Visit note: terminal operator with fuel and fire-water tanks

They want to inspect tank floors without draining the tanks. The product is a submersible tank inspection robot: it goes in through the roof, measures floor thickness and comes out again. We expect to build 12 a year.

**Getting in and out**
- Manway with 578 mm clear bore. The launcher takes 1.9 m.
- At most 170 kg, ready to dive in any of their liquids.
- It hangs from their lifting stinger: a pointed 32 mm head on a 14 mm neck. The catch must work without power.

**In the tank**
- Fuels of 700 to 850 kg/m³, and fresh water. Up to 22 m deep, IP68.
- Round steel tanks from 20 m diameter, flat floors with light sediment.
- It must rest on the floor by itself, yet weigh no more than 80 N in the liquid, so that a dead robot can be drawn in by its single-fibre tether.

**Measuring**
- It carries their four ultrasonic probes, each 104 x 28 mm and 84 mm high, with 64 elements at 1.5 mm.
- Each pass covers a gap-free strip of at least 320 mm, at 0.12 m/s or more.
- Readings reach to within 20 mm of the shell, where corrosion starts. Sediment is swept away before every reading.
- One 7-hour shift per charge. Their chargers serve 44 V packs.

**Safety**
- The vapour above the fuel is explosive. Nothing outside a sealed casing may carry voltage until 3 m of product covers the robot.
- All metal parts must be bonded to the hoist's earthing lead.

**Cost**
- Build cost up to 120,000 euro without the probes, and no more than 5,000 euro of tooling in total.

**Design reasoning**

## What the manway and the liquids fix

Depth: 22 m of water is 216 kPa. I design for 275 kPa.

Volume: a body that barely sinks weighs what it displaces, so 170 kg in water caps it at 170 l. I aim for about 150 l.

Section: an arch of 250 mm radius on upright sides, with wheels below. The widest points fit a circle of about 560 mm, which leaves 9 mm all round in the 578 mm bore.

Lifting: about 151 kg in water trim, doubled for jerks, is 2,960 N at the nose.

## Backing onto the wall

The probes must read close to a curved shell. If the robot runs with its flank along the wall of a 20 m tank, a 1.7 m hull stands off by 1.7²/(8 × 10) = 36 mm at its middle. That fails the 20 mm target.

So the robot backs onto the wall and moves sideways. Two stern rollers, 444 mm apart, leave only 2.5 mm between them. The probes lie in a fore-and-aft row at 87 mm pitch. Each reads 96 mm, so neighbours overlap by six elements and the strip is 3 × 87 + 96 = 357 mm. The last element ends 13 mm short of the rollers' contact line.

The brush lies parallel to the row on the leading side. It ends 30 mm from the wall, which would leave the last 17 mm of the readings unswept. So a fixed strip of bristles on its stern bracket sweeps from 33 to 11 mm. Three free omniwheels roll sideways, and their barrel rollers let the robot slide fore and aft.

| Choice | Taken | Alternative | Why it loses |
|---|---|---|---|
| Drive on the floor | thrusters | driven wheels | 45 N of wet weight at 0.3 friction grips with 14 N; the brush alone can push with 2 N m / 0.040 m = 50 N |
| Trim | bars fitted on deck | ballast tank | from 700 to 1,000 kg/m³ a 151 l body needs 45 kg of change, so a 45 l tank |
| Dry housing | milled box | tube | round the same 206 x 222 mm inside, a tube is about 317 mm across and hits the surge thrusters |
| Buoyancy | PVC foam, 80 kg/m³ | syntactic foam, 350 kg/m³ | 78 l of it would lift 21 kg less |

## Weight that follows the liquid

The robot displaces 151 l and weighs 110.5 kg without bars. Twelve places on the housing's lid each take a 4 kg steel bar or a foam block of the same size. One bar is a step of 39 N, so the wet weight can be set within about 20 N of 45 N. In water ten bars go in and the first top float comes off.

The bars lie high, where they are easy to reach once the top floats are off. That costs stability: in heavy naphtha the buoyancy acts 48 mm above the weight, and in water less than half of that is left.

## Eight equal thrusters

Four heave, two sway, two surge. One motor design serves all eight, which suits both the cost aim and the spares box.

At 3,000 rpm and 0.36 N m a propeller takes 113 W. For a 90 mm disc in 700 kg/m³, without the duct's help, the ideal thrust is (2 × 700 × 0.00636 × 113²)^(1/3) = 48 N. I count on 70%, or 34 N.

| Axis | Needed | Available |
|---|---|---|
| Heave | 65 N wet weight | 136 N from four |
| Sway | about 7 N drag + 50 N from the brush at 2 N m | 68 N from two, but only 34 at the stern, where the brush pushes |
| Thruster shaft | 0.36 N m | 0.4 rated, 0.55 peak |
| Brush | 2 N m assumed | current limit at 3, gearbox good for 4 |
| Latch | 20 N spring × 28 mm + friction on two faces, 2 × 0.3 × 65 N × 36 mm = 2.0 N m | 1.5 N m rated, 3 peak |

In water the propellers turn slower, to stay inside the rated torque.

The motors drive directly, without a gearbox. Each can is full of oil, with a bladder that holds it at the outside pressure, so the lip seal on the 8 mm shaft sees almost no pressure difference. Two 608 bearings carry the shaft under a wave spring. A dowel in the saddle takes the thrust.

The surge thrusters sit beside the housing. Folded trays turn their jets out through the side frames, by 41° one way and 56° the other. That leaves cos 41° = 75% of the thrust ahead and about half astern.

## A dry box at depth

The housing is 840 x 220 x 246 mm with 7 mm side walls. Taken as a clamped strip 222 mm high, a wall sees 0.275 × 222²/12 = 1,130 N mm per mm. Over 7²/6 that is 138 MPa, half the yield of 6061-T6; the flange half-way up the wall lowers it further. The lower half's end walls are 12 mm thick for the connectors' threads. One O-ring seals the lid.

## Hanging from the nose

A funnel leads the stinger in. Its head pushes a ramped jaw aside, and a spring snaps the jaw shut behind it. The jaw bears on the cone's shoulder, so the actuator carries no lifting load; it only lets go. Where the head rests, the jaw spans about 38 mm. At its narrowest face it is 14 mm wide and 12 thick: 2,960 × 38/4 / 336 = 84 MPa. Two lattice beams carry the load from the nose plate to the side frames; the bending in their feet isn't worked out yet and must be before release.

## Dead in the vapour

Two pressure switches in series, screwed into the housing's end wall with their leads inside, feed the main contactor's coil. As the robot hangs, they lie 1.42 m below the nose. Set to 3 m of liquid, 21 kPa in petrol and 29 in water, they would close with only 1.6 m over it. So they must be open down to 3 + 1.42 = 4.42 m, which is up to 31 kPa in petrol and 44 in water. Their reference pressure is sealed in, so high-pressure weather adds up to 5 kPa, and their own spread is 2: they are set to open 7 kPa above 4.42 m of the tank's own liquid, at 38 kPa in petrol of 700 kg/m³, 44 in a fuel of 850 and 51 in water. They close up to 4 kPa deeper. The stop button's loop lies behind them.

Toothed washers and masked seats carry the earth from the nose eye through the frame. The wheels have aluminium hubs on steel bushes, and the brush an aluminium tube; plastic ones would cut the roller pins and the brush's tail off from the earth. The metal adds 3 × 0.40 + 6 × 0.014 + 0.22 = 1.5 kg.

Thruster and sensor leads end on screwed connectors in the housing's end walls, plus one in its port side. Clips under the ribs and on the cross bar keep leads off wheels and ducts. The tether plugs into a socket on the nose cone, and its grip goes on a pad eye.

## Twelve a year, almost no tooling

| Pieces | Material | Process | What it asks of the shape |
|---|---|---|---|
| Side frames, bulkhead, stern plate, deck, nose ribs | aluminium 6061-T6 | laser-cut plate | flat, joined by posts and cleats |
| Housing, ribs, hoops, saddles, jaw, wheel hubs | aluminium 6061-T6 | milled | corners to suit the cutter |
| Beams, skid, trays, panel frames | aluminium 5052-H32 | laser, folded or rolled | one thickness each, bend radii |
| Motor cans, noses, caps | aluminium 6061-T6 | turned | round, with cross holes |
| Motor shafts, axles | stainless steel 316 | turned; motor shafts ground | plain journals |
| Ducts, propellers, bumper | PA12 | powder printing | no draft, no mould |
| Rollers | acetal | turned | plain bores |
| Wheel bushes | stainless steel 420 | turned and hardened | plain bores |
| Floats | foam | milled or sawn, epoxy-painted | rounded inner corners |

The cost aim rules out moulds for 96 propellers a year and titanium for the housing. Motors, seals, bearings, battery, cameras, sonars, connectors and brushes are bought.

## Assembly and service

1. Build thrusters, brush motor and wheels on the bench.
2. Fill, wire and close the housing; test it under vacuum.
3. Add ribs, brush motor and side frames, then stern and bow.
4. Lay the cables and measure the earth path.
5. Fit hoops, straps and the floats that didn't go on with ribs and bow; trim in liquid.

To re-trim, only the straps, the top floats and two loose top bows come off; one of these bows carries the stern camera and its light. Slots in both brush brackets take up 5 mm of bristle wear. The fixed strip has slots too, so that it can be set back up when its bracket goes down.

## Check against the brief

| Target | Verdict |
|---|---|
| 578 mm bore | met, about 560 mm |
| 1.9 m launcher | met, 1.695 m |
| 170 kg | met by the mass sum, about 151 kg in water |
| Stinger, unpowered catch | to be tested |
| 22 m, IP68 | to be tested |
| All liquids; rests on floor, 80 N at most | to be tested; 25 to 65 N expected |
| Single-fibre tether | socket and pad eye are at the nose; drawing in a dead robot is to be tested |
| Four probes, 320 mm strip | met, 357 mm |
| 20 mm from the shell | met, 13 mm |
| Swept before reading | to be tested: the brush ends 30 mm from the wall and the fixed strip 11 mm, past the last element at 13; whether the strip clears the sediment, and with what drag, must be shown |
| 0.12 m/s | missed with the brush at the assumed 2 N m: the stern then needs 50 × 1.13 / 1.1 + 7 / 2 = 55 N, and its thruster gives 34. Softer bristles have to be found by trial |
| 7 hours | to be tested; 2.2 kWh / 7 h allows 314 W on average. Electronics, lights and sonars take about 110 W, the stern thruster at 34 N another 113; the other drives and the losses have to be added up first |
| 44 V charger | met, 12 cells in series × 3.7 V = 44 V, with a charging socket at the stern |
| Dead above 3 m | met by the sum at steady temperature: at worst the switches open at 38 - 2 - 5 = 31 kPa in petrol, or 4.5 m, with 3.1 m over the nose. In low-pressure weather they may close only at 38 + 4 + 2 + 5 = 49 kPa, or 7.1 m. The stern hangs 0.3 m lower, so tanks with less than 7.4 m of petrol, or 6.6 m of water, are then out of reach; the operator has yet to say whether such levels occur. The sealed gas shifts by about 0.3 kPa per kelvin: the maker must confirm that the 2 kPa includes this, or the setting must go up |
| Bonding | to be tested, under 1 ohm from the nose eye to every metal part, the wheels' roller pins and the brush's tail among them |
| 120,000 and 5,000 euro | not costed; one thruster design, printed parts and flat plates serve it, but the parts list must be priced before release |

Weak spots that stay open:
- Stability is low in water. The righting moment has to be worked out there; if it is too small, some bars need places below the lid.
- In the lightest petrol, without bars, the robot is heavy by the stern. If the sum shows that it won't stand on all three wheels, foam must move aft.
- If the brush presses too hard on the floor, the heave thrusters must hold the robot down. The softer bristles must also bring this lift below the wet weight.
- The brush works beside the stern sway thruster, which alone gives 34 N. If the brush really pushes with 50 N, it drags the stern sideways; to be tested. Softer bristles must bring the brush down to 1 N m, or 1 / 0.040 = 25 N; the test must show that they still sweep. With levers from the bow thruster the stern then needs 25 × 1.13 / 1.1 + 7 / 2 = 29 N, and 5 × 1.1 / 1.32 = 4 N are left for the fixed strip.
- The last probe reaches past its guard, so on deck the robot must be set down and picked up level, on its four side rings. It stands out by 3 mm, with 9 more to the wall, so the guards must grow by a length between the two.

The model that follows doesn't have the softer bristles yet. It can't be released until the trial has found them.

design.py (build123d, millimetres) builds the pieces and their assembly, and ends with product, the parts list, where each made piece names the folder of its shop programs. Its other words: bodies: what moves as one, the first standing still; joins: how the copies of a body hold; joints: a tree, each at 0 in the pose drawn; stops: copies that meet at the end of a range; rolls: how it runs on the floor; springs: their two ends; cables: drawn only; order: each copy with the way it comes from, and how far; show: about six seconds of the product at work; along: threaded on before the wire is fixed; yearly: how many are made in a year; spec: the ratings, loads, sizes and flows of such a product; drives: what moves each axis; tools: tool points with their payload; balances: it walks, flies, swims or balances. Part 1 of 5:

FILE: design.py
"""Submersible tank inspection robot: a bolted cage with foam floats round a milled pressure housing, on eight thrusters.

x runs from the nose to the stern, port is -y. Cross plates are drawn in (y, z), lengthwise plates in (x, z).
Round pieces are drawn as (radius, z) profiles. A third number in a corner is its radius.
"""
from collections import defaultdict
from contextlib import contextmanager
from functools import cache
from math import acos, atan2, cos, degrees, hypot, radians, sin, sqrt, tan

from build123d import *


# ---------------------------------------------------------------- Section and stations
ARCH_R, AXIS_Z = 250, 205  # the section passes a 578 mm manway bore
PLATE = 6
INNER_Y = ARCH_R - PLATE
BOW_X, MID_X, STERN_X = 420, 962, 1635
BULKHEAD_X, TRANSOM_X = BOW_X - PLATE, STERN_X + PLATE
KEEL_Z, TRUSS_Z, TRUSS_LOW_Z = 55, 212, 160
RAMP_X = (1305, 1372)
SIDES = (-1, 1)
X, Y, Z = Vector(1, 0, 0), Vector(0, 1, 0), Vector(0, 0, 1)

PITCH = {3: 0.5, 4: 0.7, 5: 0.8, 6: 1, 8: 1.25, 12: 1, 24: 1.5}  # the M12 and M24 ports are fine
CLEAR = {3: 3.4, 4: 4.5, 5: 5.5, 6: 6.6, 8: 9, 10: 11, 12: 13}
TOOTHED = {5: (5.3, 10, 0.6), 6: (6.4, 11, 0.7), 8: (8.4, 15, 0.8)}  # DIN 6798 A washers, pressed flat: bore, outside, thickness

# ---------------------------------------------------------------- Side frames
LIFT_X, LIFT_Z = (MID_X - 276, MID_X + 276), 194
RIB_T, RIB_X = 16, [x + s * 52 for x in LIFT_X for s in SIDES]
RIB_SCREW_Z, RIB_FOOT_Z = (88, 172), 75
BOSS_Y, BOSS_Z, BOSS_T, BOSS_FILLET, RIB_BOLTS = 142, 96, 26, 10.5, [(131, 110), (131, 147)]  # into the housing's bosses
RIB_DOWEL_Y, RIB_FLOAT_SCREW = (150, 200), (176, 196)
POST, POST_SCREW_Z, POST_BOLT_Z = 30, (74, 112, 150, 188), (93, 169)
POST_Y = INNER_Y - POST / 2
STERN_POST_T, STERN_POST_SCREW_Z, STERN_POST_BOLT_Z = 12, (68, 106, 144), (87, 125)
STERN_POST_Y = INNER_Y - STERN_POST_T / 2
STAY_X, STAY_T, STAY_SCREW_Z = 517, 10, (73, 100, 127)
HOOP_X, HOOP_T, HOOP_INNER_R = (MID_X - 180, MID_X + 180), 20, 226
SILL, SILL_SCREW_X, SILL_SCREW_Z, SILL_DOWEL_X = 20, (MID_X - 78, MID_X + 78), 200, (MID_X - 96, MID_X + 96)
LUG_X, LUG_SCREW_Z, LUG_Z, LUG_W = (MID_X - 200, MID_X + 200), 190, (178, 245), 22
EYE_BOLT = (235, 231)
CHINE, CHINE_L, CHINE_SCREW_Z = 12, 420, 64
TRAY_T, TRAY_Y, TRAY_FOOT, TRAY_TOP, TRAY_SCREW_X = 3, 133, 71, 176, (-110, -40, 40, 110)
TRAY_WINGS, TRAY_NOTCH = [(-124, 56, 113), (70, 41, 143)], (48, 84, 92)  # wings: root, angle, length
TRAY_ENDS = {-1: [(200, 150), (200, INNER_Y - 0.5)], 1: [(120, 183), (120, INNER_Y - 0.5)]}  # to starboard the floor stops short of the brush motor
CLIPS, CLIP_REACH, CLIP_TAB = {"Cable clip": 10, "Small clip": 6, "Twin clip": 12}, 13, 1.5  # cable clips and their bores
CLIP_SCREW_Y, HANGER_CLIP_Z = (139, 166), 150  # under the ribs and on a hanger's end
HANGER_X, HANGER_T, HANGER_SCREW_Z, HANGER_BOLT_Y, HANGER_END_Y = (1353, 1443, 1533), 12, (111, 147), (185, 215), 170
WINDOW_Z, WINDOW_R = (70, 190), 3
WINDOW_ROWS = [(70, 121), (143, 195)]
BOW_WINDOW_X = [(453, 503), (531, 564), (586, 617)]
OCTAGON_X, OCTAGON_CORNER = [(766, 864), (1060, 1158)], 20
ARROW = [(65, 60), (65, 10), (50, 26), (31, 9), (15, 25), (33, 44), (17, 60)]
STERN_BAYS = [(1364, 1432), (1454, 1522), (1544, 1602)]
TIE_HOLE, LIFT_TRIM_Z = 4.5, (98, 131, 164)  # holes for cable ties, and lower places for the lifting rings
TRUSS_TIES = [(MID_X + s * 90, z) for s in SIDES for z in (77, 190)]

# ---------------------------------------------------------------- Cage
STRAP_W, STRAP_T, STRAP_ANGLES = 25, 8, (-33, 0, 33)
TOP_BOW_X, TOP_BOW_ANGLE = (BOW_X + HOOP_T / 2, 603, 1385, STERN_X - HOOP_T / 2), 39
TOP_BOW_SCREWS = [(-48, 438), (48, 438)]
FRAME_T, FRAME_ANGLES, FRAME_WINDOW_ANGLES, FRAME_SCREW_ANGLES = 3, (8, 44), (13, 38.5), (11, 41)
FRAME_WINDOW, FRAME_SLIT_X, FRAME_SLIT_ANGLES = 264, (-166, -158), (15, 37.5)
FRAME_WINDOW_R, FRAME_TIE_X = 8, 105
BULKHEAD_NOTCHES = [[(-260, 312), (-172, 312, 8), (-172, 358, 8), (-260, 366)], [(260, 298), (156, 298, 8), (156, 420)]]
BULKHEAD_WINDOWS = [
    [(28, 90), (118, 90), (118, 205), (28, 205)], [(132, 98), (186, 98), (186, 205), (132, 205)],
    [(75, 222), (178, 222), (178, 284), (75, 284)]]
STERN_NOTCH = (146, 232, 146)
STERN_WINDOWS = [[(8, 372), (108, 372), (74, 406), (8, 406)], [(182, 356), (182, 298), (216, 298)], [(24, 92), (116, 92), (116, 156), (24, 156)], [(150, 162), (230, 162), (230, 194), (150, 194)]]
STERN_LATTICES = [(8, 92, 180, 354), (130, 174, 210, 330)]
SWITCH_BOX, SWITCH_BOX_AT, SWITCH_BOX_SCREW = (48, 64, 33), (111, 316), 22
CHARGE_AT, CHARGE_TAIL = (0, 174), 22  # the deck cable's socket, in the open between the wall rollers

# ---------------------------------------------------------------- Bow
NOSE_X, NOSE_R, NOSE_HOLE_D = 60, 95, 36
NOSE_BACK_X = NOSE_X + PLATE
TETHER_AT, TETHER_THREAD, TETHER_TAIL, TETHER_FLANGE = 41, 10, 24, 3  # the fibre socket, down the cone's flat
TETHER_R = 57  # its lead passes the nose plate between the deck and the middle rib
CONE_RECESS, CONE_RECESS_R, THROAT_R, CONE_RIM, CONE_LIP = 13, 74, 22, (NOSE_R, 7), (49, 55)
CONE_PROFILE = [(CONE_RECESS_R, 0), (NOSE_R, 0), CONE_RIM, CONE_LIP, (46, 55), (THROAT_R, CONE_RECESS + 2), (THROAT_R, CONE_RECESS), (CONE_RECESS_R, CONE_RECESS)]
CONE_FLAT, CONE_POCKET, CONE_POCKET_DEPTH, CONE_POCKET_R, CONE_POCKET_ANGLES = 0.8, (7, 56, -12, 12), 6, 3.5, (-40, 40)  # down the slope from the lip, and across
PAD_EYE, PAD_EYE_AT, PAD_EYE_SCREW = (38, 15, 2.5), 27, 14
PAD_EYE_BOW, PAD_EYE_OPENING = 5, (10, 11)  # wide and high: it takes a 5 mm shackle, whose 10 mm eyes clear the plate
CONE_SEAT, CONE_SCREWS = 14, [(sy * 76, sz * 31) for sy in SIDES for sz in SIDES]
BOW_HOOP_X, BOW_HOOP_R = 229, 248
DECK_Z = 247
DECK_TOP_Z = DECK_Z + PLATE
DECK_EDGE = [(NOSE_BACK_X, 82), (205, 246, 90), (BULKHEAD_X, 246)]
DECK_OPENING = [(BULKHEAD_X, 212), (312, 212, 10), (312, 175, 10), (245, 175, 10), (245, 60, 10), (100, 40, 10)]
NOSE_RIB_DEPTH, NOSE_RIB_TAB_R, CLEAT_R = 30, 80, 232
NOSE_RIB_SCREW = (126, 133)
# Mounting points for a job's own fittings; screws keep sludge out of their threads
NOSE_RIB_SPARES = {6: [(94, 108), (106, 122), (177, 200)], 5: [(254, 235), (307, 235)]}
DECK_SPARES, KEEL_SPARE, BULKHEAD_TIES = [(x, s * 232) for x in (256, 277) for s in SIDES], (221, 73), [(-234, 268), (-111, 414)]
CLEAT, CLEAT_T, CLEAT_L, CLEAT_HOLE = 25, 3, 20, 16
CHEEK_PLAN, CHEEK_R = [(100, 122), (205, 242), (387, 242)], 200
CHEEK_SCOOP, CHEEK_SCOOP_R, CHEEK_SCOOP_LEAN = (291, 10), 30, 7  # under the bow camera: its place and depth at the deck
SKID_T, SKID_ROLL_X, SKID_R, SKID_ANGLE, SKID_FRONT = 3, 372, 420, 26, 133
SKID_WIDTHS = (245, 245, 245, 243, 239, 230, 216)  # half widths at even steps along the roll
SKID_TIP, SKID_PORT, SKID_PORT_ANGLE = 84, 42, 7
BEAM_T, BEAM_R = 5, 7
BEAM_AFT, BEAM_FORE = (BULKHEAD_X - BEAM_T / 2, 196), (NOSE_BACK_X + BEAM_T / 2, 82)
BEAM_FEET_Y, BEAM_AFT_Z, BEAM_FORE_Z = (244, 50), (80, 182), (200, 243)
BEAM_NOSE_SCREWS = [(62, 211), (62, 232)]
BEAM_ANGLE = degrees(atan2(BEAM_AFT[1] - BEAM_FORE[1], BEAM_AFT[0] - BEAM_FORE[0]))
BEAM_L = hypot(BEAM_AFT[0] - BEAM_FORE[0], BEAM_AFT[1] - BEAM_FORE[1])
BEAM_SETBACK = (BEAM_R + BEAM_T / 2) * tan(radians(90 - BEAM_ANGLE) / 2)
BEAM_CHEEK_SCREWS = [(108, 194), (285, 140)]
LATCH_AT, LATCH_ANGLE, LATCH_SWING, LATCH_SCREW = (30, 180), 116, 30, 11
JAW_L, JAW_EDGE, JAW_BACK, JAW_T = 66, 8, -14, 12
JAW_RAMP, JAW_RAMP_AT, JAW_RAMP_R = (8, 10), 34, 24  # across and deep: 39 degrees, so that a push of 40 N snaps the stinger in
JAW_TAIL, JAW_TAIL_ANGLE, POST_D, SPRING_POST, SPRING_X = 28, 5, 8, (42, 236), 84  # hand release and spring
HOOK_SEAT_D = 5  # the root of each post's groove
# Over its hooks it is 52 long free, 63 shut and 76 open. At 0.69 N/mm and 3 N wound in it pulls 10 and 20 N: 420 MPa in the coils, 810 in the hooks
LATCH_SPRING = {"wire": 1, "outer": 8, "active_coils": 37, "free_length": 52}

# ---------------------------------------------------------------- Pressure housing
HOUSING_X, HOUSING_Y, HOUSING_Z = (555, 1395), 110, (58, 180, 304)
WALL, END_WALL, SKIN, LEDGE_T, FLANGE_W, FLANGE_T = 7, 12, 6, 12, 20, 12  # about 110 MPa in the walls at 275 kPa
FLOOR_LEDGE_Y, ROOF_LEDGE_Y, FOOT_Y, BLIND_THREAD = 72, 82, 82, 7.5  # the ledges take the corners' bending and the blind threads
FLOOR_Z = HOUSING_Z[0] + LEDGE_T
FLANGE_SCREWS = [(x, s * 120) for x in (590, *LIFT_X, 790, 880, 970, 1060, 1145, 1340) for s in SIDES] + [(x, y) for x in (545, 1405) for y in (-80, 0, 80)]
SEAL_INSET, SEAL_CORD, SEAL_GROOVE = 1, 3, (4, 2.3)
LID_DOWELS = [(620, -120), (1310, 120)]
PORT_Y, PORT_Z = (-80, -48, -16, 16, 48, 80), (146, 116, 86)
FORE_PORT_ROWS = [["port sonar", "antenna", "starboard sonar", "bow light", "bow camera", "scanning sonar"],
                  ["port fore heave", "Doppler log", None, "bow sway", "starboard fore heave", "brush"],
                  ["port surge", "vacuum", "latch", "forward sonar", "tether", "starboard surge"]]
AFT_PORT_ROWS = [[None, None, None, "starboard aft heave", "pressure sensor", "stern sway"],
                 [None, None, None, "stern camera", "stern light", "switch box"],
                 [None, None, None, "charge", "depth switch 1", "depth switch 2"]]
FORE_PORTS, AFT_PORTS = [{name: (y, z) for z, row in zip(PORT_Z, rows) for y, name in zip(PORT_Y, row) if name} for rows in (FORE_PORT_ROWS, AFT_PORT_ROWS)]
PROBE_PORTS = {"probe 1": (-70, 126), "probe 2": (-70, 84), "probe 3": (-26, 84), "probe 4": (-26, 126)}
ELBOW_TURNS = {"port surge": -107, "starboard surge": 107, "brush": 125}  # from straight up; they lead their cables aft, clear of the wheels
SIDE_PORT, SIDE_PORT_RISE = (1360, -HOUSING_Y, 135), 35
CONNECTOR_L, PROBE_CONNECTOR_L, PLUG_HOLE = 40, 48, 18  # a 16 mm plug passes the hole
# Trim: twelve places on the lid each take a 4 kg steel bar or a foam block of the same size
#   The robot displaces 151 l and weighs 110.5 kg with its oil and cables, without bars. With the three drawn it is 60 N heavy in heavy naphtha (770 kg/m3), and its buoyancy acts 48 mm above its weight.
#   It takes foam blocks only in 700 kg/m3, one bar in 720, four in kerosene, five in diesel, and ten, with the first top float left off, in water.
TRIM, TRIM_X, TRIM_SCREW_Y, TRIM_WEIGHTS = (70, 238, 30), [581 + 70.5 * k for k in range(12)], 92, (1, 2, 4)
BATTERY, BATTERY_X, PULSER, PULSER_X, FOOT = (440, 180, 95), 880, (130, 160, 80), 1228, 14
# The chassis lies on eight piers of the wall, on graphite foil. Its 58 W leave it 22 K above the liquid at most.
#   At 275 kPa each wall comes in 0.6, so only the two end piers to starboard, which move alike, hold it fast and give the gyro its heading.
#   On the other six it slides, 0.8 at most, in open slots under shoulder screws and wave washers.
PIER_X, PIER_Y, PIER_W, PIER_Z = (690, 930, 1170, 1280), 91, 20, 170
CHASSIS_SCREWS = [(x, s * 96.5) for x in PIER_X for s in SIDES]
CHASSIS_FAST = [(x, y) for x, y in CHASSIS_SCREWS if y > 0 and x in (PIER_X[0], PIER_X[-1])]
CHASSIS_SLIDING, CHASSIS_PLAY = [p for p in CHASSIS_SCREWS if p not in CHASSIS_FAST], 1.5
CHASSIS_X, CHASSIS_Y, CHASSIS_T = (624, 1326), HOUSING_Y - WALL - CHASSIS_PLAY, 3
PIER_PAD, SHOULDER = (18, 10, 0.2), (5, 4)
CHASSIS_Z, CHASSIS_SLOT = PIER_Z + PIER_PAD[2] + CHASSIS_T, (1064, 1142, -15, 5)
LEAK_SENSOR = (1132, -FOOT_Y)
BOARDS, BOARD_T, BOARD_LIFT = {"Drive board": (90, 150), "Power board": (130, 176), "Interlock board": (100, 30)}, 1.6, 7
BOARD_HOLES = {name: [(sx * (w / 2 - 5), sy * (h / 2 - 5)) for sx in SIDES for sy in SIDES] for name, (w, h) in BOARDS.items()}
BOARD_HOLES["Power board"] += [(s * 60, -14) for s in SIDES]
DRIVE_BOARD_X, POWER_BOARD_X = (690, 786, 882), 995
INTERLOCK_AT, INTERLOCK_PLUGS = (1112, 85), {"well": (-33, -10), "coil": (-15, -10), "stop": (15, -10), "wake": (32, -10)}
BRIDGE_X, BRIDGE_Y, MOTOR_PLUG_X, SUPPLY_PLUG, BUS_PLUG = 4, (46, 8, -30), 30, (20, -60), (-20, -64)
INLET_PLUG, FEED_PLUGS, CONVERTER_Y = (50, 50), [(x, 80) for x in (-42, -12, 18)], 12
HEAT_PAD = (14, 96, BOARD_LIFT + 0.5)  # under the bridges and the converters
PLUG_ROWS = {-42: ["bow light", "starboard sonar", "stern light", "Gyro", "Fibre converter", "latch", "Pulser"],
             -57: ["scanning sonar", "port sonar", "pressure sensor", None, "leak", "interlock"],
             -72: ["forward sonar", "Doppler log", None, "Computer"],
             -82: [None, "bus 1", "bus 2", "bus 3", "gauge"]}
LOAD_PLUGS = {name: (17 * k - 51, y) for y, row in PLUG_ROWS.items() for k, name in enumerate(row) if name}
# name: place on the chassis, size, distance of its two screws
INSTRUMENTS = {"Contactor": ((1100, -42), (50, 50, 58), 30), "Main fuse": ((1100, 38), (28, 62, 30), 40), "Computer": ((1186, 0), (84, 130, 46), 100),
               "Gyro": ((1278, 42), (88, 88, 72), 60), "Fibre converter": ((1276, -44), (64, 52, 26), 30)}

# ---------------------------------------------------------------- Thruster, along z from the can's front
CAN_R, CAN_L, CAP_R, CAP_TOP = 32, 122, 33.5, 140
SPIGOT_R, BORE_R, STATOR_R, STACK_Z = 27.95, 28, 27, (35, 80)
BEARING_Z, BEARING, JOURNAL_R, SEAT_R = (12, 101), (8, 22, 7), 4.003, 11.005  # bearing 608; k5 on the shaft, and it slides into its H7 seat
WAVE_SPRING, WAVE_GAP = (18, 21.6, 0.4), 1.5  # behind the rear outer ring
RELIEF, RELIEF_Z = 0.7, (8.5, 113)  # the screw holes open into a wider mouth, which the O-rings pass unsqueezed
CAN_DOWEL_Z, CAN_DOWEL_DEPTH = 28, 3
RING_Z, RING_GROOVE_R, RING_W = (13, 107), 26.4, 2.65
CAN_SCREW_Z, CAN_SCREW_ANGLES = (5.5, 116), (60, 180, 300)
ELBOW = (26, 0, 37)  # where the cable leaves the plug
BLADDER_D, BLADDER_L = 10.5, 50  # the compensator's guard tube, which ends short of the windings
CAP_PORT_R, DUCT_SCREW_R, DUCT_SCREW_ANGLES = 19, 21, (0, 120, 240)
SEAL_Z, DRIVE_PIN_Z, SHAFT_END = -30, -35, -48
DUCT_R, DUCT_BORE_R, DUCT_Z = 50, 45, (-62, -17)
PROP_R, PROP_Z, PROP_PITCH, PROP_CHORD, BLADES = 44, -42, 85, 26, 3  # pitched for the lightest liquid; in denser ones they turn slower
MOUTH_R = BORE_R + RELIEF
CAN_PROFILE = [(MOUTH_R + 0.5, 0), (CAN_R - 0.5, 0), (CAN_R, 0.5), (CAN_R, 104.5), (CAP_R, 106), (CAP_R, CAN_L - 0.5), (CAP_R - 0.5, CAN_L), (MOUTH_R + 0.5, CAN_L), (MOUTH_R, CAN_L - 1),
               (MOUTH_R, RELIEF_Z[1]), (BORE_R, RELIEF_Z[1] - 2), (BORE_R, 99), (STATOR_R + 0.025, 97), (STATOR_R + 0.025, STACK_Z[0]), (25, STACK_Z[0]), (25, 22), (BORE_R, 20),
               (BORE_R, RELIEF_Z[0] + 2), (MOUTH_R, RELIEF_Z[0]), (MOUTH_R, 1)]
# clamps: body radius, mounting face, base length, tongue length, width, places of the two screws
SADDLES = {"Saddle": (CAN_R, 53, 48, 26, 36, (8, 40)), "Small saddle": (22, 40, 32, 17, 26, (7, 25))}
TONGUE_R, TONGUE_CENTRE, TONGUE_HALF, BAND_Z = 0.6, 0.7, 0.45, 9  # in body radii, and the band's middle above the base; 7 MPa in a thruster's tongue at 70 N
SENSOR_R = SADDLES["Small saddle"][0]
HEAVE_FORE, HEAVE_AFT, SURGE = (574, 191, 160), (1557, 112, 165), (965, 191, 129)
SWAY_BOW, SWAY_STERN = (361, 10, 238), (1466, -45, 223)
SPACER_T = STERN_X - HEAVE_AFT[0] - SADDLES["Saddle"][1]
CROSS_BAR, CROSS_BAR_X = (50, 10), 1461
CLIPPED_LEADS = ("stern camera", "stern light", "switch box")  # on the cross bar's aft edge

# ---------------------------------------------------------------- Wheels, rollers, brush, probes
WHEEL_R, WHEEL_Y, WHEEL_OFFSET, HUB_L = 60, 150, 50, 56
ROLLER_R, ROLLER_L, ROLLER_ROW, ROLLERS, ROLLER_PIN, ROLLER_BORE = 14, 46, 14.5, 4, 5, 5.2
ROLLER_PIN_HOLE, HUB_BORE = 5.01, 20  # the pin's knurled end holds it
AXLE_R, AXLE_L, AXLE_CLIP_Z = 7.9, 102, 80.3  # the play lets fine sediment through the bushes
AXLE_THREAD = 12  # M6 in its free end, for the stern stay
# Of the stern wheel's 490 N the stay gives 160 to the cross bar, at 21 MPa; the axle tilts 0.2 degrees, and the stern plate bends by 8 MPa
STERN_STAY_T, STERN_STAY_BAR, STERN_STAY_Z, STERN_STAY_SCREW_Z, STERN_STAY_BOLT_X = 12, 16, 126, (134, 152), 1479
STERN_STAY_WINDOW = [(1502, 146), (1534, 146), (1534, 86), (1524, 86)]
WALL_ROLLER, WALL_ROLLER_R, WALL_ROLLER_H, EAR_T, EAR_SCREW = (1672, 222, 248), 28, 24, 10, 13
EAR_Z = [WALL_ROLLER[2] + s * (WALL_ROLLER_H + EAR_T + 1) / 2 for s in SIDES]
# The guards fend off from the side. The last probe reaches past them, to read to 13 mm from the wall, so on deck the robot is set down and picked up level, on its four rings.
GUARD_L, GUARD_TOP, GUARD_BAR = 47, 190, 13
BUMPER = (42, 62, 405)
BRUSH_R, BRUSH_X, BRUSH_CORE_R = 42, (1321, 1670), 10
BRISTLE_BEND, BRUSH_WEAR = 2, 5  # the bristles bend against the floor, and slots in both brackets take up their wear
BRUSH_AT = (190, BRUSH_R - BRISTLE_BEND)
BRUSH_MOTOR_X, BRUSH_TUBE_R, BRUSH_TUBE_Z, BRUSH_BORE_R = RIB_X[3] + RIB_T / 2, 25, (10, 200), 21
BRUSH_HEAD_L, MOUNT_T, GEARMOTOR_PIN, BRUSH_PIN_Z = 36, 6, 15, 20.3
GEARMOTOR, GEARMOTOR_PILOT, GEARMOTOR_SHAFT, GEARMOTOR_SCREW_R = (36, 90), (22, 2), 20, 14  # a 36 mm planetary gearbox's face: four M3 on 28
BRUSH_BEARING, BRUSH_BEARING_Z, BRUSH_SHAFT_END, COUPLING_SCREW_Z = (8, 19, 6), 9, -24, (25.5, 32)  # bearing 698
# The brush hangs between a pin joint and a spherical bearing, and bends nothing up to 1.1 degrees; one bracket set 5 lower than the other makes 0.8
JOINT_R, JOINT_LAND, JOINT_PIN_HOLE, HUB_NOSE = 3.95, 5, 3.6, 10
TAIL_BEARING, TAIL_BALL = (10, 19, 6), (16, 9)  # ISO 12240 series E: bore, outside and width; the ball and its width
BRUSH_SCREW_Z, BRUSH_RELIEF_Z, BRUSH_RING_Z, BRUSH_HEAD_SCREW = (15, 195), (18, 192), (24, 187.5), 17
BRUSH_BRACKET_T, BRUSH_BRACKET_SCREWS, TAIL_SCREWS = 12, [(146, 90), (232, 120)], [(131, 72), (131, 112)]
TAIL_BRACKET_X = BRUSH_X[1] + 3
# A fixed strip of bristles on the tail bracket's inboard edge sweeps where the brush doesn't reach: from, to, the lath's foot and top
STRIP_BRUSH, STRIP_Y, STRIP_SCREW_Z = (1667, 1689, 30, 110), 120, (86, 102)
PROBE, PROBE_FOOT, PROBE_Z, PROBE_SCREW, PROBE_GLAND = (104, 28, 84), 6, 134, 44, 30
PROBES = [(1378 + 87 * k, (-186, -215)[k % 2], (1, 1, 1, -1)[k]) for k in range(4)]  # 64 elements at 1.5, six overlapping

# ---------------------------------------------------------------- Sensors: the middle of the back face
CAMERA_L, LIGHT_L, SONAR_L, DOPPLER_L = 120, 70, 84, 84
BOW_CAMERA, BOW_LIGHT = (288, 96, 288), (275, 112, 349)
SIDE_SONARS, FORE_SONAR = [(374, -120, 334), (374, 102, 360)], (222, -94, 293)
SCANNER, DOPPLER = (460, 200, 258), (361, 0, 142)
STERN_CAMERA, STERN_LIGHT, CAMERA_DIP = (1454, -75, 392), (1441, -32, 350), 36
ANTENNA, ANTENNA_BRACKET, ANTENNA_SCREW = (356, -62, 390), (76, 70, 14), 22
PINGER = (-38, 411)
CAMERA_HOOD = 100  # degrees; it shades the bow camera from its light
CAMERA_BACK, CAMERA_GLAND = (-58, 28, 26, 46), (-14, 31, -10)  # the stern camera's finned box: from and to across, half height, length

# ---------------------------------------------------------------- Floats
# Two coats of epoxy paint seal the cut cells; they are 0.2 thick, within FLOAT_GAP. Under the middle strap they are what it clamps the top floats by.
FLOAT_R, FLOAT_EDGE, FLOAT_GAP, CUTTER_R = 249, 5, 0.5, 10.5
FLOAT_Y, FLOAT_Z = 121, (TRUSS_Z, 400.5)
TOP_FLOAT_Z = HOUSING_Z[2] + TRIM[2]
BAY_FLOAT, TAIL_FLOAT = (131, 223, 182), (1404, 1504, 278, 400, 40)
# The bay and wing floats and the chest float's leg lie to port and balance the stern float: less than 1.5 N m of heel is left in any liquid
WING_FLOAT_Y = INNER_Y - LUG_W - 2 * FLOAT_GAP  # it stops short of the hoop lug and the chine bar, which come in with the truss
WING_FLOAT = [(1050, -131), (1158, -131), (1178, -148), (1178, -WING_FLOAT_Y), (1144, -WING_FLOAT_Y), (1050, -140)]
WING_FLOAT_Z, WING_FLOAT_SCREWS, WING_SCREW_SINK = (62, 180), [(186, 90), (210, 90)], 5.5  # their heads lie under the rib's face, clear of the keel float
CHEST_FLOAT, CHEST_FLOAT_X = [(-119, TOP_FLOAT_Z), (-119, 204), (-64, 204), (-64, 252, CUTTER_R), (119, 252), (119, TOP_FLOAT_Z)], (441, 544)
FLOAT_TONGUE, FLOAT_TONGUE_R = HOOP_T, HOOP_INNER_R - 2  # on the top floats, under hoops and bows
FLOAT_REBATE = (242, 9)  # along the trusses: floor and height
CHEEK_NOTCHES = [[(152, 95), (161, 113), (185, 103), (188, 80)], [(196, 252), (206, 237), (226, 237), (236, 252)]]
TOP_FLOAT_X = [(440.5, 592.5), (613.5, 771.5), (792.5, 1131.5), (1152.5, 1374.5)]
FORE_FLOAT_X, BAY_X, BAY_Y, BAY_Z = 446, 620, 140, 352
PANEL, PANEL_Z, PANEL_Y, PANEL_R = (256, 88), 311, 190, 254
DOME = [(100, 0), (100, 122), (209, 243, 25), (BOW_HOOP_X, 243), (BOW_HOOP_X, 0)]
FLOAT_BAR, FLOAT_BAR_Y, FLOAT_BAR_Z, FLOAT_BAR_X = (12, 40), 135, 358, 1412
STERN_FLOAT_SCREW_X, TAIL_FLOAT_SCREW_X, SLEEVE = (1426, 1490), (1442, 1474), (8, 20)
INSERT_D, INSERT_L = 9, 16
BROW_SCREWS, NOSE_FLOAT_SCREWS = [(168, 292), (156, 334)], [(50, 370), (84, 398)]
TEMPLE_SCREWS, TEMPLE_NOTCH = [(258, 205), (298, 205)], (245, 288, 11, 224)  # over the deck's screws: from, to, height, floor
TOP_FLOAT_NOTCH = (-59, 420)
CROWN_SCREWS, CORE_SCREWS = [(30, 408), (84, 403)], [(0, 345), (40, 345)]


# ================================================================ Drawing aids
class Outline(BaseSketchObject):
    """A closed polygon whose corners are rounded by r, or by their own third number."""

    def __init__(self, corners, r=0, mode=Mode.ADD):
        if sum(a[0] * b[1] - a[1] * b[0] for a, b in zip(corners, [*corners[1:], corners[0]])) < 0:
            corners = corners[::-1]
        points, ends, edges = [Vector(*c[:2]) for c in corners], [], []
        for k, p in enumerate(points):
            radius = corners[k][2] if len(corners[k]) > 2 else r
            a, b = (points[k - 1] - p).normalized(), (points[(k + 1) % len(points)] - p).normalized()
            half = acos(max(-1, min(1, a.dot(b)))) / 2
            back = radius / tan(half)
            middle = p + (a + b).normalized() * (radius / sin(half) - radius) if radius else None
            ends.append((p + a * back, middle, p + b * back))
        for (start, middle, end), following in zip(ends, [*ends[1:], ends[0]]):
            if middle:
                edges.append(Edge.make_three_point_arc(start, middle, end))
            if (end - following[0]).length > 1e-6:
                edges.append(Edge.make_line(end, following[0]))
        super().__init__(Face(Wire(edges)), 0, None, mode)


def box(x0, x1, y0, y1):
    return [(x0, y0), (x1, y0), (x1, y1), (x0, y1)]


def flipped(corners, sx=-1, sy=1):
    return [(c[0] * sx, c[1] * sy, *c[2:]) for c in corners]


def both(points):
    return [*flipped(points), *points]


def arch(angle, r, side=0):
    """The point (y, z) at r from the hull's axis, angle from the top, and side to starboard of that ray."""
    a = radians(angle)
    return r * sin(a) + side * cos(a), AXIS_Z + r * cos(a) - side * sin(a)


def polar(r, angle, z=0):
    return Vector(r * cos(radians(angle)), r * sin(radians(angle)), z)


def frame(origin, z, x=None):
    return Plane(origin=origin, z_dir=z, x_dir=x).location


def across(x):
    return Plane.YZ.offset(x).location


def lengthwise(y):
    """A lengthwise plate's place: it lies from y toward port."""
    return Plane.XZ.offset(-y).location


def holes(d, points):
    """Holes in the open sketch."""
    with Locations(*points):
        Circle(d / 2, mode=Mode.SUBTRACT)


def wear_slots(points):
    """Slots for M5 screws in the open sketch: the piece can be set lower."""
    with Locations(*[(y, z + BRUSH_WEAR / 2) for y, z in points]):
        SlotCenterToCenter(BRUSH_WEAR, CLEAR[5], rotation=90, mode=Mode.SUBTRACT)


def windows_cut(windows, r):
    add([Outline(window, r, Mode.PRIVATE) for window in windows], mode=Mode.SUBTRACT)


def drill(d, way, depth, points):
    with Locations(*[frame(p, way) for p in points]):
        Cylinder(d / 2, depth, align=(Align.CENTER, Align.CENTER, Align.MIN), mode=Mode.SUBTRACT)


def tap(size, way, depth, points):
    """Blind tapped holes; the core runs three pitches past the thread."""
    drill(size - PITCH[size], way, depth + 3 * PITCH[size], points)
    drill(size, way, depth, points)


def countersink(size, way, depth, points):
    """Seats for ISO 10642 heads."""
    drill(CLEAR[size], way, depth, points)
    with Locations(*[frame(p, way) for p in points]):
        Cone(1.12 * size, size / 2, 0.62 * size, align=(Align.CENTER, Align.CENTER, Align.MIN), mode=Mode.SUBTRACT)


def insert_holes(way, points):
    drill(INSERT_D + 0.1, way, INSERT_L + 3, points)


def on(z, points):
    return [(*p, z) for p in points]


def turned(profile):
    with BuildPart() as part:
        with BuildSketch(Plane.XZ):
            Outline(profile)
        revolve(axis=Axis.Z)
    return part.part


def groove(r, root, middle, width):
    """The corners of a groove in a profile that runs toward +z."""
    return [(r, middle - width / 2), (root, middle - width / 2), (root, middle + width / 2), (r, middle + width / 2)]


def triangles(x0, x1, z0, z1, bar, falling=True):
    """The two windows of a bay on either side of its diagonal bar."""
    length = hypot(x1 - x0, z1 - z0)
    dx, dz = bar / 2 * length / (z1 - z0), bar / 2 * length / (x1 - x0)
    pair = [[(x0, z0), (x1 - dx, z0), (x0, z1 - dz)], [(x1, z1), (x0 + dx, z1), (x1, z0 + dz)]]
    return pair if falling else [[(x0 + x1 - x, z) for x, z in window] for window in pair]


def crossed(x0, x1, z0, z1, bar):
    """The four windows of a bay with crossed bars."""
    length, x, z = hypot(x1 - x0, z1 - z0), (x0 + x1) / 2, (z0 + z1) / 2
    dx, dz = bar / 2 * length / (z1 - z0), bar / 2 * length / (x1 - x0)
    return [[(x0 + dx, z0), (x1 - dx, z0), (x, z - dz)], [(x0 + dx, z1), (x1 - dx, z1), (x, z + dz)], [(x0, z0 + dz), (x0, z1 - dz), (x - dx, z)], [(x1, z0 + dz), (x1, z1 - dz), (x + dx, z)]]


def mirrored(piece, about):
    with BuildPart() as part:
        add(mirror(piece, about, mode=Mode.PRIVATE))
    return part.part


# ================================================================ Where things lie
def skid_frame(angle, ahead=0):
    """On the skid's underside, at that angle of its roll and so far ahead on the straight: x forward, z up."""
    forward, up = Vector(-cos(radians(angle)), 0, sin(radians(angle))), Vector(sin(radians(angle)), 0, cos(radians(angle)))
    return Plane(origin=Vector(SKID_ROLL_X, 0, KEEL_Z + SKID_R) - up * SKID_R + forward * ahead, x_dir=forward, z_dir=up)


def rib_plane(angle):
    """A nose rib is drawn in (x, radius)."""
    return Plane(origin=(0, *arch(angle, 0, PLATE / 2)), x_dir=X, z_dir=(0, -cos(radians(angle)), sin(radians(angle))))


def cone_plane(angle, depth=0):
    """On the nose cone's slope, at that angle from the top and so deep under it: x runs down from the lip, z out."""
    lip, rim = (polar(r, angle - 90, z) for r, z in (CONE_LIP, CONE_RIM))
    return Plane(origin=lip, x_dir=rim - lip, z_dir=(rim - lip).cross(polar(1, angle))).offset(-depth)


def release_post(swing=0):
    """The place (y, z) of the post on the latch jaw's tail."""
    return tuple(Vector(LATCH_AT) + polar(JAW_TAIL, JAW_TAIL_ANGLE - swing))[:2]


def rib_screw(side, out):
    """On the screw that holds a nose float to a side rib, so far outside the rib's middle; and its way out."""
    x, r = NOSE_RIB_SCREW
    point, beyond = (Vector(x, *arch(side * STRAP_ANGLES[2], r, side * s)) for s in (out, out + 1))
    return point, beyond - point


def web_plane(side):
    """A bow beam's middle plane, in (distance from the nose end, z)."""
    along = Vector(cos(radians(BEAM_ANGLE)), side * sin(radians(BEAM_ANGLE)), 0)
    return Plane(origin=(BEAM_FORE[0], side * BEAM_FORE[1], 0), x_dir=along, z_dir=along.cross(Z))


def cleats():
    """Each angle cleat of the bow: its corner, then for each leg its direction and the plate that it lies on."""
    found = []
    for angle in STRAP_ANGLES:
        side = 1 if angle > 0 else -1
        out = Vector(0, cos(radians(angle)), -sin(radians(angle))) * side
        for x, r, plate in [(BULKHEAD_X, CLEAT_R, "Bulkhead"), (BOW_HOOP_X, CLEAT_R - 2, "Bow hoop")]:
            found.append((Vector(x, *arch(angle, r, side * PLATE / 2)), -X, "Nose rib" * (angle == 0), out, plate))
    found.append((Vector(NOSE_BACK_X, *arch(0, 78, -PLATE / 2)), X, "Nose rib", -Y, "Nose plate"))
    for s in SIDES:
        found.append((Vector(BULKHEAD_X, s * POST_Y, DECK_Z), -X, "Deck", -Z, "Bulkhead"))
        found.append((Vector(BOW_HOOP_X, s * 220, DECK_TOP_Z), -X, "Deck", Z, "Bow hoop"))
        found.append((Vector(NOSE_BACK_X, s * 62, DECK_TOP_Z), X, "Deck", Z, "Nose plate"))
        found.append((Vector(BULKHEAD_X, s * 95, KEEL_Z + SKID_T), -X, "Skid", Z, "Bulkhead"))
    under = skid_frame(SKID_ANGLE, 35)
    found.append((under.origin - Y * PLATE / 2, -under.z_dir, "Keel", -Y, "Skid"))
    found.append((Vector(NOSE_BACK_X, -PLATE / 2, 125), X, "Keel", -Y, "Nose plate"))
    return found


def cleat_holes(plate, plane):
    """The tapped holes that the cleats need in a plate, in its own plane."""
    points = [corner + leg * CLEAT_HOLE for corner, a, first, b, second in cleats() for leg, name in ((a, first), (b, second)) if name == plate]
    return [tuple(plane.to_local_coords(p))[:2] for p in points]


DIP = Vector(0, -cos(radians(CAMERA_DIP)), -sin(radians(CAMERA_DIP)))
# What lies in a saddle: the saddle, the plate that bears it, and its place (z along the body, x toward the plate).
MOUNTS = {
    **{f"{name} fore heave": ("Saddle", f"{name} truss", frame((HEAVE_FORE[0], s * HEAVE_FORE[1], HEAVE_FORE[2]), Z, Y * s)) for name, s in zip(("port", "starboard"), SIDES)},
    **{f"{name} surge": ("Saddle", f"{name} truss", frame((SURGE[0], s * SURGE[1], SURGE[2]), -X, Y * s)) for name, s in zip(("port", "starboard"), SIDES)},
    **{f"{name} aft heave": ("Saddle", "Stern plate", frame((HEAVE_AFT[0], s * HEAVE_AFT[1], HEAVE_AFT[2]), Z, X)) for name, s in zip(("port", "starboard"), SIDES)},
    "bow sway": ("Saddle", "Bulkhead", frame(SWAY_BOW, Y, X)),
    "stern sway": ("Saddle", "Cross bar", frame(SWAY_STERN, Y, -Z)),
    "Doppler log": ("Saddle", "Bulkhead", frame(DOPPLER, -Z, X)),
    "bow camera": ("Saddle", "Bow hoop", frame(BOW_CAMERA, Y, -X)),
    "stern camera": ("Saddle", "Camera plate", frame(STERN_CAMERA, DIP, -X)),
    "bow light": ("Small saddle", "Bow hoop", frame(BOW_LIGHT, Y, -X)),
    "stern light": ("Small saddle", "Camera plate", frame(STERN_LIGHT, DIP, -X)),
    "port sonar": ("Small saddle", "Bulkhead", frame(SIDE_SONARS[0], -Y, X)),
    "starboard sonar": ("Small saddle", "Bulkhead", frame(SIDE_SONARS[1], Y, X)),
    "forward sonar": ("Small saddle", "Deck", frame(FORE_SONAR, -X, -Z)),
    "scanning sonar": ("Small saddle", "Bulkhead", frame(SCANNER, Z, -X)),
}


def saddle_screws(mount):
    saddle, _, place = MOUNTS[mount]
    return [(place * Pos(SADDLES[saddle][1], 0, z)).position for z in SADDLES[saddle][5]]


def saddle_holes(plate, plane):
    return [tuple(plane.to_local_coords(p))[:2] for mount in MOUNTS if MOUNTS[mount][1] == plate for p in saddle_screws(mount)]


# ================================================================ Side frames
def truss(name, windows, hangers, ties, ring_z=()):
    with BuildPart() as part:
        with BuildSketch():
            Outline([(BOW_X, KEEL_Z), (STERN_X, KEEL_Z), (STERN_X, TRUSS_LOW_Z), (RAMP_X[1], TRUSS_LOW_Z, 30), (RAMP_X[0], TRUSS_Z, 30), (BOW_X, TRUSS_Z)], 2)
            windows_cut(windows, WINDOW_R)
            holes(CLEAR[10], [(x, z) for x in LIFT_X for z in (LIFT_Z, *ring_z)])
            holes(TIE_HOLE, TRUSS_TIES + ties)
            holes(CLEAR[8], [(BOW_X + POST / 2, z) for z in POST_SCREW_Z] + [(STERN_X - POST / 2, z) for z in STERN_POST_SCREW_Z] + [(x, z) for x in RIB_X for z in RIB_SCREW_Z])
            holes(CLEAR[5], [(STAY_X, z) for z in STAY_SCREW_Z] + [(x, z) for x in hangers for z in HANGER_SCREW_Z] + saddle_holes(name, Plane.XZ))
            holes(CLEAR[5], [(x, LUG_SCREW_Z) for x in LUG_X] + [(x, SILL_SCREW_Z) for x in SILL_SCREW_X] + [(x, CHINE_SCREW_Z) for x in (*LUG_X, *SILL_SCREW_X)])
        extrude(amount=PLATE)
    return part.part


def make_port_truss():
    z0, z1 = WINDOW_Z
    c = OCTAGON_CORNER
    windows = [box(*x, *z) for x in BOW_WINDOW_X for z in WINDOW_ROWS]
    windows += [box(x + s * 13, x + s * 39, *z) for x in LIFT_X for s in SIDES for z in WINDOW_ROWS]
    windows += [[(a + c, z0), (b - c, z0), (b, z0 + c), (b, z1 - c), (b - c, z1), (a + c, z1), (a, z1 - c), (a, z0 + c)] for a, b in OCTAGON_X]
    windows += [[(MID_X + x, SURGE[2] + z, 2) for x, z in flipped(ARROW, sx, sz)] for sx in SIDES for sz in SIDES]
    windows += [box(1308, 1340, z0, 142)] + [w for bay in STERN_BAYS for w in triangles(*bay, z0, 144, 13)]
    return truss("port truss", windows, HANGER_X, [(x, LIFT_TRIM_Z[1]) for x in LIFT_X] + [(RIB_X[3], z) for z in (CHINE_SCREW_Z, LUG_SCREW_Z)])


def make_starboard_truss():
    z0, z1 = WINDOW_Z
    windows = [w for x in [(453, 505), (531, 562), (586, 619)] for z in WINDOW_ROWS for w in triangles(*x, *z, 10, False)]
    windows += [box(x + s * 13, x + s * 36, *z) for x in LIFT_X for s in SIDES for z in [(64, 78), (92, 122), (138, 168), (182, 198)]]
    windows += [box(a + 8 * (a < MID_X), b - 8 * (a > MID_X), z0 + 2, z1) for a, b in OCTAGON_X]
    windows += triangles(897, 1027, 139, z1, 12) + triangles(897, 1027, z0, 119, 12, False)
    windows += [w for z in [(66, 116), (128, 172)] for w in triangles(1306, 1342, *z, 10, False)]
    windows += [w for bay in STERN_BAYS for z in [(64, 102), (112, 150)] for w in triangles(*bay, *z, 11)]
    return truss("starboard truss", windows, HANGER_X[1:2], [(x, z) for x in HANGER_X[::2] for z in (84, 116, 148)], LIFT_TRIM_Z)


def make_bow_post():
    with BuildPart() as part:
        with Locations((0, 0, KEEL_Z + 3)):
            Box(POST, POST, TRUSS_Z - KEEL_Z - 6, align=(Align.CENTER, Align.CENTER, Align.MIN))
        drill(8, Y, POST, [(0, -POST / 2, z) for z in POST_SCREW_Z])
        drill(8, X, POST, [(-POST / 2, 0, z) for z in POST_BOLT_Z])
    return part.part


def make_stern_post():
    with BuildPart() as part:
        with Locations((0, 0, KEEL_Z)):
            Box(POST, STERN_POST_T, TRUSS_LOW_Z - KEEL_Z - 2, align=(Align.CENTER, Align.CENTER, Align.MIN))
        drill(8, Y, STERN_POST_T, [(0, -STERN_POST_T / 2, z) for z in STERN_POST_SCREW_Z])
        tap(5, -X, 14, [(POST / 2, 0, z) for z in STERN_POST_BOLT_Z])
    return part.part


def make_rib():
    """Joins a truss to a boss of the housing."""
    inner, flange = HOUSING_Y + BOSS_FILLET + 0.5, HOUSING_Y + FLANGE_W + 1
    with BuildPart() as part:
        with BuildSketch():
            Outline([(inner, RIB_FOOT_Z), (INNER_Y, RIB_FOOT_Z), (INNER_Y, TRUSS_Z), (flange, TRUSS_Z), (flange, 163, 6.5), (inner, 163)])
            Outline(box(150, 216, 104, 184), 12, Mode.SUBTRACT)
            holes(CLEAR[8], RIB_BOLTS)
            holes(CLEAR[5], [RIB_FLOAT_SCREW, *WING_FLOAT_SCREWS])
            holes(5, BRUSH_BRACKET_SCREWS)
        extrude(amount=RIB_T / 2, both=True)
        drill(10, Z, WING_SCREW_SINK, on(-RIB_T / 2, WING_FLOAT_SCREWS))
        tap(8, -X, 16, [(INNER_Y, z, 0) for z in RIB_SCREW_Z])
        tap(5, Y, 11, [(y, RIB_FOOT_Z, 0) for y in CLIP_SCREW_Y])
        drill(8, -Y, 15, [(y, TRUSS_Z, 0) for y in RIB_DOWEL_Y])
    return part.part


def make_wheel_stay():
    with BuildPart() as part:
        with BuildSketch():
            Outline([(INNER_Y, KEEL_Z + 6), (INNER_Y, 137), (INNER_Y - 22, 137, 8), (WHEEL_Y - 18, WHEEL_R + 12, 10), (WHEEL_Y - 18, WHEEL_R - 18, 14), (WHEEL_Y + 20, WHEEL_R - 18, 14), (WHEEL_Y + 40, KEEL_Z + 6, 14)])
            Outline([(182, 74), (219, 74), (219, 110)], 5, Mode.SUBTRACT)
            holes(16.5, [(WHEEL_Y, WHEEL_R)])
        extrude(amount=STAY_T / 2, both=True)
        tap(5, -X, 12, [(INNER_Y, z, 0) for z in STAY_SCREW_Z])
    return part.part


def make_stern_stay():
    """Stands on the stern axle's free end and reaches over the wheel from the stern plate to the cross bar, so that the plate is loaded only in its plane"""
    end, bar, nose = STERN_X - AXLE_L, STERN_STAY_BAR, STERN_STAY_BOLT_X - 7
    top, low, ledge = TRUSS_LOW_Z, WHEEL_R - 10, WHEEL_R + AXLE_R
    with BuildPart() as part:
        with BuildSketch():
            Outline([(STERN_X, top), (nose, top, 2), (nose, top - bar), (nose + bar, top - bar, 3), (end - bar, ledge + 4, 6), (end - bar, low, 3), (end, low), (end, ledge),
                     (end + bar, ledge, 1), (end + bar, STERN_STAY_Z, 8), (STERN_X, STERN_STAY_Z)])
            Outline(STERN_STAY_WINDOW, 4, Mode.SUBTRACT)
        extrude(amount=STERN_STAY_T / 2, both=True)
        tap(6, -X, 16, [(STERN_X, z, 0) for z in STERN_STAY_SCREW_Z])
        drill(CLEAR[6], X, bar, [(end - bar, WHEEL_R, 0)])
        drill(CLEAR[6], -Y, bar, [(STERN_STAY_BOLT_X, top, 0)])
    return part.part


def make_sill():
    with BuildPart() as part:
        Box(HOOP_X[1] - HOOP_X[0] + HOOP_T, SILL, SILL, align=(Align.CENTER, Align.CENTER, Align.MAX))
        drill(5, Y, SILL, [(x - MID_X, -SILL / 2, SILL_SCREW_Z - TRUSS_Z) for x in SILL_SCREW_X])
        drill(8, -Z, 15, [(x - MID_X, 0, 0) for x in SILL_DOWEL_X])
    return part.part


def make_chine_bar():
    with BuildPart() as part:
        Box(CHINE_L, CHINE, CHINE)
        drill(5, Y, CHINE, [(x - MID_X, -CHINE / 2, 0) for x in (*LUG_X, *SILL_SCREW_X)])
        drill(4, Z, CHINE, [(x, 0, -CHINE / 2) for x in TRAY_SCREW_X])
    return part.part


def tray_floor(side):
    (fore, _, _), (aft, _, _) = TRAY_WINGS
    return [(fore, TRAY_Y + 2 * TRAY_T), (aft, TRAY_Y + 2 * TRAY_T), *TRAY_ENDS[side], (fore - 70, INNER_Y - 0.5)]


def tray_wing(root, length):
    start, end, low = TRAY_NOTCH
    notch = [(end, TRAY_TOP), (end, low, 8), (start, low, 8), (start, TRAY_TOP)] if root < 0 else []
    return [(0, TRAY_FOOT), (length, TRAY_FOOT, 3), (length, TRAY_TOP, 3), *notch, (0, TRAY_TOP)]


def tray(side):
    """Lines a surge thruster's bay. Its wings lead the jet out of the truss's windows: 75% of the thrust is left ahead, about half astern."""
    t, y, z = TRAY_T, TRAY_Y + 2 * TRAY_T, KEEL_Z
    with BuildPart() as part:
        with BuildSketch(Plane.YZ.offset(TRAY_WINGS[0][0])):
            Outline([(y, z), (TRAY_Y, z, 2 * t), (TRAY_Y, TRAY_TOP), (TRAY_Y + t, TRAY_TOP), (TRAY_Y + t, z + t, t), (y, z + t)])
        extrude(amount=TRAY_WINGS[1][0] - TRAY_WINGS[0][0])
        with BuildSketch(Plane.XY.offset(z)):
            Outline(tray_floor(side))
            holes(CLEAR[4], [(x, INNER_Y - CHINE / 2) for x in TRAY_SCREW_X])
        extrude(amount=t)
        for s, (root, angle, length) in zip(SIDES, TRAY_WINGS):
            along, back = polar(1, 90 - s * (90 - angle)), polar(1, s * angle - 90)
            with BuildSketch(Plane.YZ.offset(root)):
                Outline(box(TRAY_Y, TRAY_Y + t, TRAY_FOOT, TRAY_TOP))
            revolve(axis=Axis((root, y, 0), Z * s), revolution_arc=angle)
            with BuildSketch(Plane(origin=Vector(root, y, 0) + back * t, x_dir=along, z_dir=along.cross(Z))):
                Outline(tray_wing(root, length))
            extrude(amount=t, dir=back)
    return part.part

def make_starboard_tray():
    return tray(1)


def make_port_tray():
    return mirrored(tray(-1), Plane.XZ)


def make_hoop_lug():
    with BuildPart() as part:
        with Locations((0, 0, LUG_Z[0])):
            Box(HOOP_T, LUG_W, LUG_Z[1] - LUG_Z[0], align=(Align.CENTER, Align.CENTER, Align.MIN))
        fillet(part.edges().filter_by(Axis.X).group_by(Axis.Z)[-1], LUG_W / 2 - 0.5)
        drill(5, Y, LUG_W, [(0, -LUG_W / 2, LUG_SCREW_Z)])
        drill(6, X, HOOP_T, [(-HOOP_T / 2, EYE_BOLT[0] - INNER_Y + LUG_W / 2, EYE_BOLT[1])])
    return part.part


def make_hanger():
    arm = PROBE_Z + PLATE
    with BuildPart() as part:
        with BuildSketch():
            Outline([(HANGER_END_Y, arm), (232, arm, 0), (232, 100), (INNER_Y, 100), (INNER_Y, TRUSS_LOW_Z), (HANGER_END_Y, TRUSS_LOW_Z)], 2)
        extrude(amount=HANGER_T / 2, both=True)
        drill(5, -X, 12, [(INNER_Y, HANGER_SCREW_Z[0], 0)])
        tap(5, -X, 12, [(INNER_Y, HANGER_SCREW_Z[1], 0)])
        tap(5, X, 8, [(HANGER_END_Y, HANGER_CLIP_Z, 0)])
        drill(CLEAR[5], -Y, TRUSS_LOW_Z - arm, [(y, TRUSS_LOW_Z, 0) for y in HANGER_BOLT_Y])
    return part.part


def cross_bar_clips(z):
    return [(CROSS_BAR_X + CROSS_BAR[0] / 2, AFT_PORTS[name][0] + CLIP_REACH, z + CROSS_BAR[1] / 2) for name in CLIPPED_LEADS]


def make_cross_bar():
    with BuildPart() as part:
        with BuildSketch():
            with Locations((CROSS_BAR_X, 0)):
                Rectangle(CROSS_BAR[0], 2 * INNER_Y - 2)
            holes(CLEAR[5], [(HANGER_X[1], s * y) for s in SIDES for y in HANGER_BOLT_Y] + saddle_holes("Cross bar", Plane.XY))
            holes(6, [(STERN_STAY_BOLT_X, 0)])
        extrude(amount=CROSS_BAR[1])
        tap(5, -X, 10, cross_bar_clips(0))
    return part.part


# ================================================================ Bulkhead, stern plate and cage
def arched(tabs):
    """The hull's section, with tabs for the wheels' axles."""
    with BuildSketch() as sketch:
        with Locations((0, AXIS_Z)):
            Circle(ARCH_R)
        Outline(box(-ARCH_R, ARCH_R, -ARCH_R, AXIS_Z), mode=Mode.SUBTRACT)
        Outline(box(-ARCH_R, ARCH_R, KEEL_Z, AXIS_Z))
        with Locations(*[(y, WHEEL_R) for y in tabs]):
            Circle(22)
        holes(CLEAR[12], [(y, WHEEL_R) for y in tabs])
    return sketch.sketch


def make_bulkhead():
    with BuildPart() as part:
        with BuildSketch():
            add(arched((-WHEEL_Y, WHEEL_Y)))
            for notch in BULKHEAD_NOTCHES:
                Outline(notch, mode=Mode.SUBTRACT)
            windows_cut(BULKHEAD_WINDOWS + [flipped(window) for window in BULKHEAD_WINDOWS] + [box(-60, 60, 258, 322)], 8)
            holes(CLEAR[8], both([(POST_Y, z) for z in POST_BOLT_Z]))
            holes(TIE_HOLE, BULKHEAD_TIES)
            holes(CLEAR[5], saddle_holes("Bulkhead", Plane.YZ) + [(ANTENNA[1] + s * ANTENNA_SCREW, ANTENNA[2] - ANTENNA_BRACKET[2] / 2) for s in SIDES])
            holes(5, cleat_holes("Bulkhead", Plane.YZ) + TOP_BOW_SCREWS)
        extrude(amount=PLATE)
        countersink(5, -Z, PLATE, on(PLATE, CROWN_SCREWS + CORE_SCREWS))
    return part.part


def roller_screws():
    return [(WALL_ROLLER[1] + s * EAR_SCREW, z) for s in SIDES for z in EAR_Z]


def roller_window():
    return box(WALL_ROLLER[1] - 20, WALL_ROLLER[1] + 4, WALL_ROLLER[2] - 9, WALL_ROLLER[2] + 9)


def switch_box_screws():
    return [(SWITCH_BOX_AT[0], SWITCH_BOX_AT[1] + s * SWITCH_BOX_SCREW) for s in SIDES]


def make_stern_plate():
    y0, y1, top = STERN_NOTCH
    windows = STERN_WINDOWS + [roller_window(), box(y0, y1, 0, top)] + [w for bay in STERN_LATTICES for w in crossed(*bay, 11)]
    with BuildPart() as part:
        with BuildSketch():
            add(arched((0,)))
            windows_cut(windows + [flipped(window) for window in windows], WINDOW_R)
            holes(CLEAR[5], both([(STERN_POST_Y, z) for z in STERN_POST_BOLT_Z] + roller_screws()) + TOP_BOW_SCREWS + saddle_holes("Stern plate", Plane.YZ))
            holes(CLEAR[5], [(FLOAT_BAR_Y + FLOAT_BAR[0] / 2, FLOAT_BAR_Z + s * 11) for s in SIDES] + switch_box_screws())
            holes(PLUG_HOLE, [SWITCH_BOX_AT])
            holes(5, TAIL_SCREWS)
            holes(12, [CHARGE_AT])
            holes(CLEAR[6], [(0, z) for z in STERN_STAY_SCREW_Z])
        extrude(amount=PLATE)
    return part.part


def hoop_band(cut):
    """The band of a hoop within the outline cut, notched for the straps; the corners are relieved for the cutter."""
    floor, half = ARCH_R - STRAP_T, STRAP_W / 2 + 0.1
    with BuildSketch() as sketch:
        with Locations((0, AXIS_Z)):
            Circle(ARCH_R)
            Circle(HOOP_INNER_R, mode=Mode.SUBTRACT)
        Outline(cut, mode=Mode.INTERSECT)
        for angle in STRAP_ANGLES:
            Outline([arch(angle, r, side) for side, r in box(-half, half, floor, ARCH_R + 1)], mode=Mode.SUBTRACT)
            holes(5.4, [arch(angle, floor + 1.7, s * (half - 1.7)) for s in SIDES])
    return sketch.sketch


def radial_taps(size, angles, r):
    for angle in angles:
        tap(size, Vector(0, AXIS_Z) - Vector(arch(angle, 1)), 2 * size, [arch(angle, r)])


def make_hoop():
    with BuildPart() as part:
        extrude(hoop_band(box(-ARCH_R, ARCH_R, TRUSS_Z, 500)), amount=HOOP_T / 2, both=True)
        drill(CLEAR[6], -Z, HOOP_T, on(HOOP_T / 2, both([EYE_BOLT])))
        radial_taps(5, STRAP_ANGLES, ARCH_R - STRAP_T)
        radial_taps(4, [s * (90 - a) for s in SIDES for a in FRAME_SCREW_ANGLES], ARCH_R)
    return part.part


def make_top_bow():
    with BuildPart() as part:
        extrude(hoop_band([(0, AXIS_Z), arch(TOP_BOW_ANGLE, 400), arch(-TOP_BOW_ANGLE, 400)]), amount=HOOP_T / 2, both=True)
        drill(CLEAR[5], -Z, HOOP_T, on(HOOP_T / 2, TOP_BOW_SCREWS))
        drill(10, -Z, 5, on(HOOP_T / 2, TOP_BOW_SCREWS))
        radial_taps(5, STRAP_ANGLES, ARCH_R - STRAP_T)
    return part.part


def make_strap():
    with BuildPart() as part:
        with Locations((BOW_X + 0.5, 0, 0)):
            Box(STERN_X - BOW_X - 1, STRAP_W, STRAP_T, align=(Align.MIN, Align.CENTER, Align.MAX))
        countersink(5, -Z, STRAP_T, [(x, 0, 0) for x in (*TOP_BOW_X, *HOOP_X)])
    return part.part


def rolled_patch(x0, x1, angles, inner, outer, r=0):
    """A patch of a shell about the x axis, between two angles above +y, with corners rounded by r."""
    with BuildPart() as part:
        with BuildSketch(Plane.XY.rotated((angles[0], 0, 0))):
            Outline(box(x0, x1, inner, outer))
        revolve(axis=Axis.X, revolution_arc=angles[1] - angles[0])
        if r:
            fillet(part.edges().sort_by(SortBy.LENGTH)[:4], r)
    return part.part


def frame_screws(stations=HOOP_X):
    return [(Vector(x - MID_X, 0, 0) + way * (ARCH_R + FRAME_T), way) for x in stations for way in [Vector(0, cos(radians(a)), sin(radians(a))) for a in FRAME_SCREW_ANGLES]]
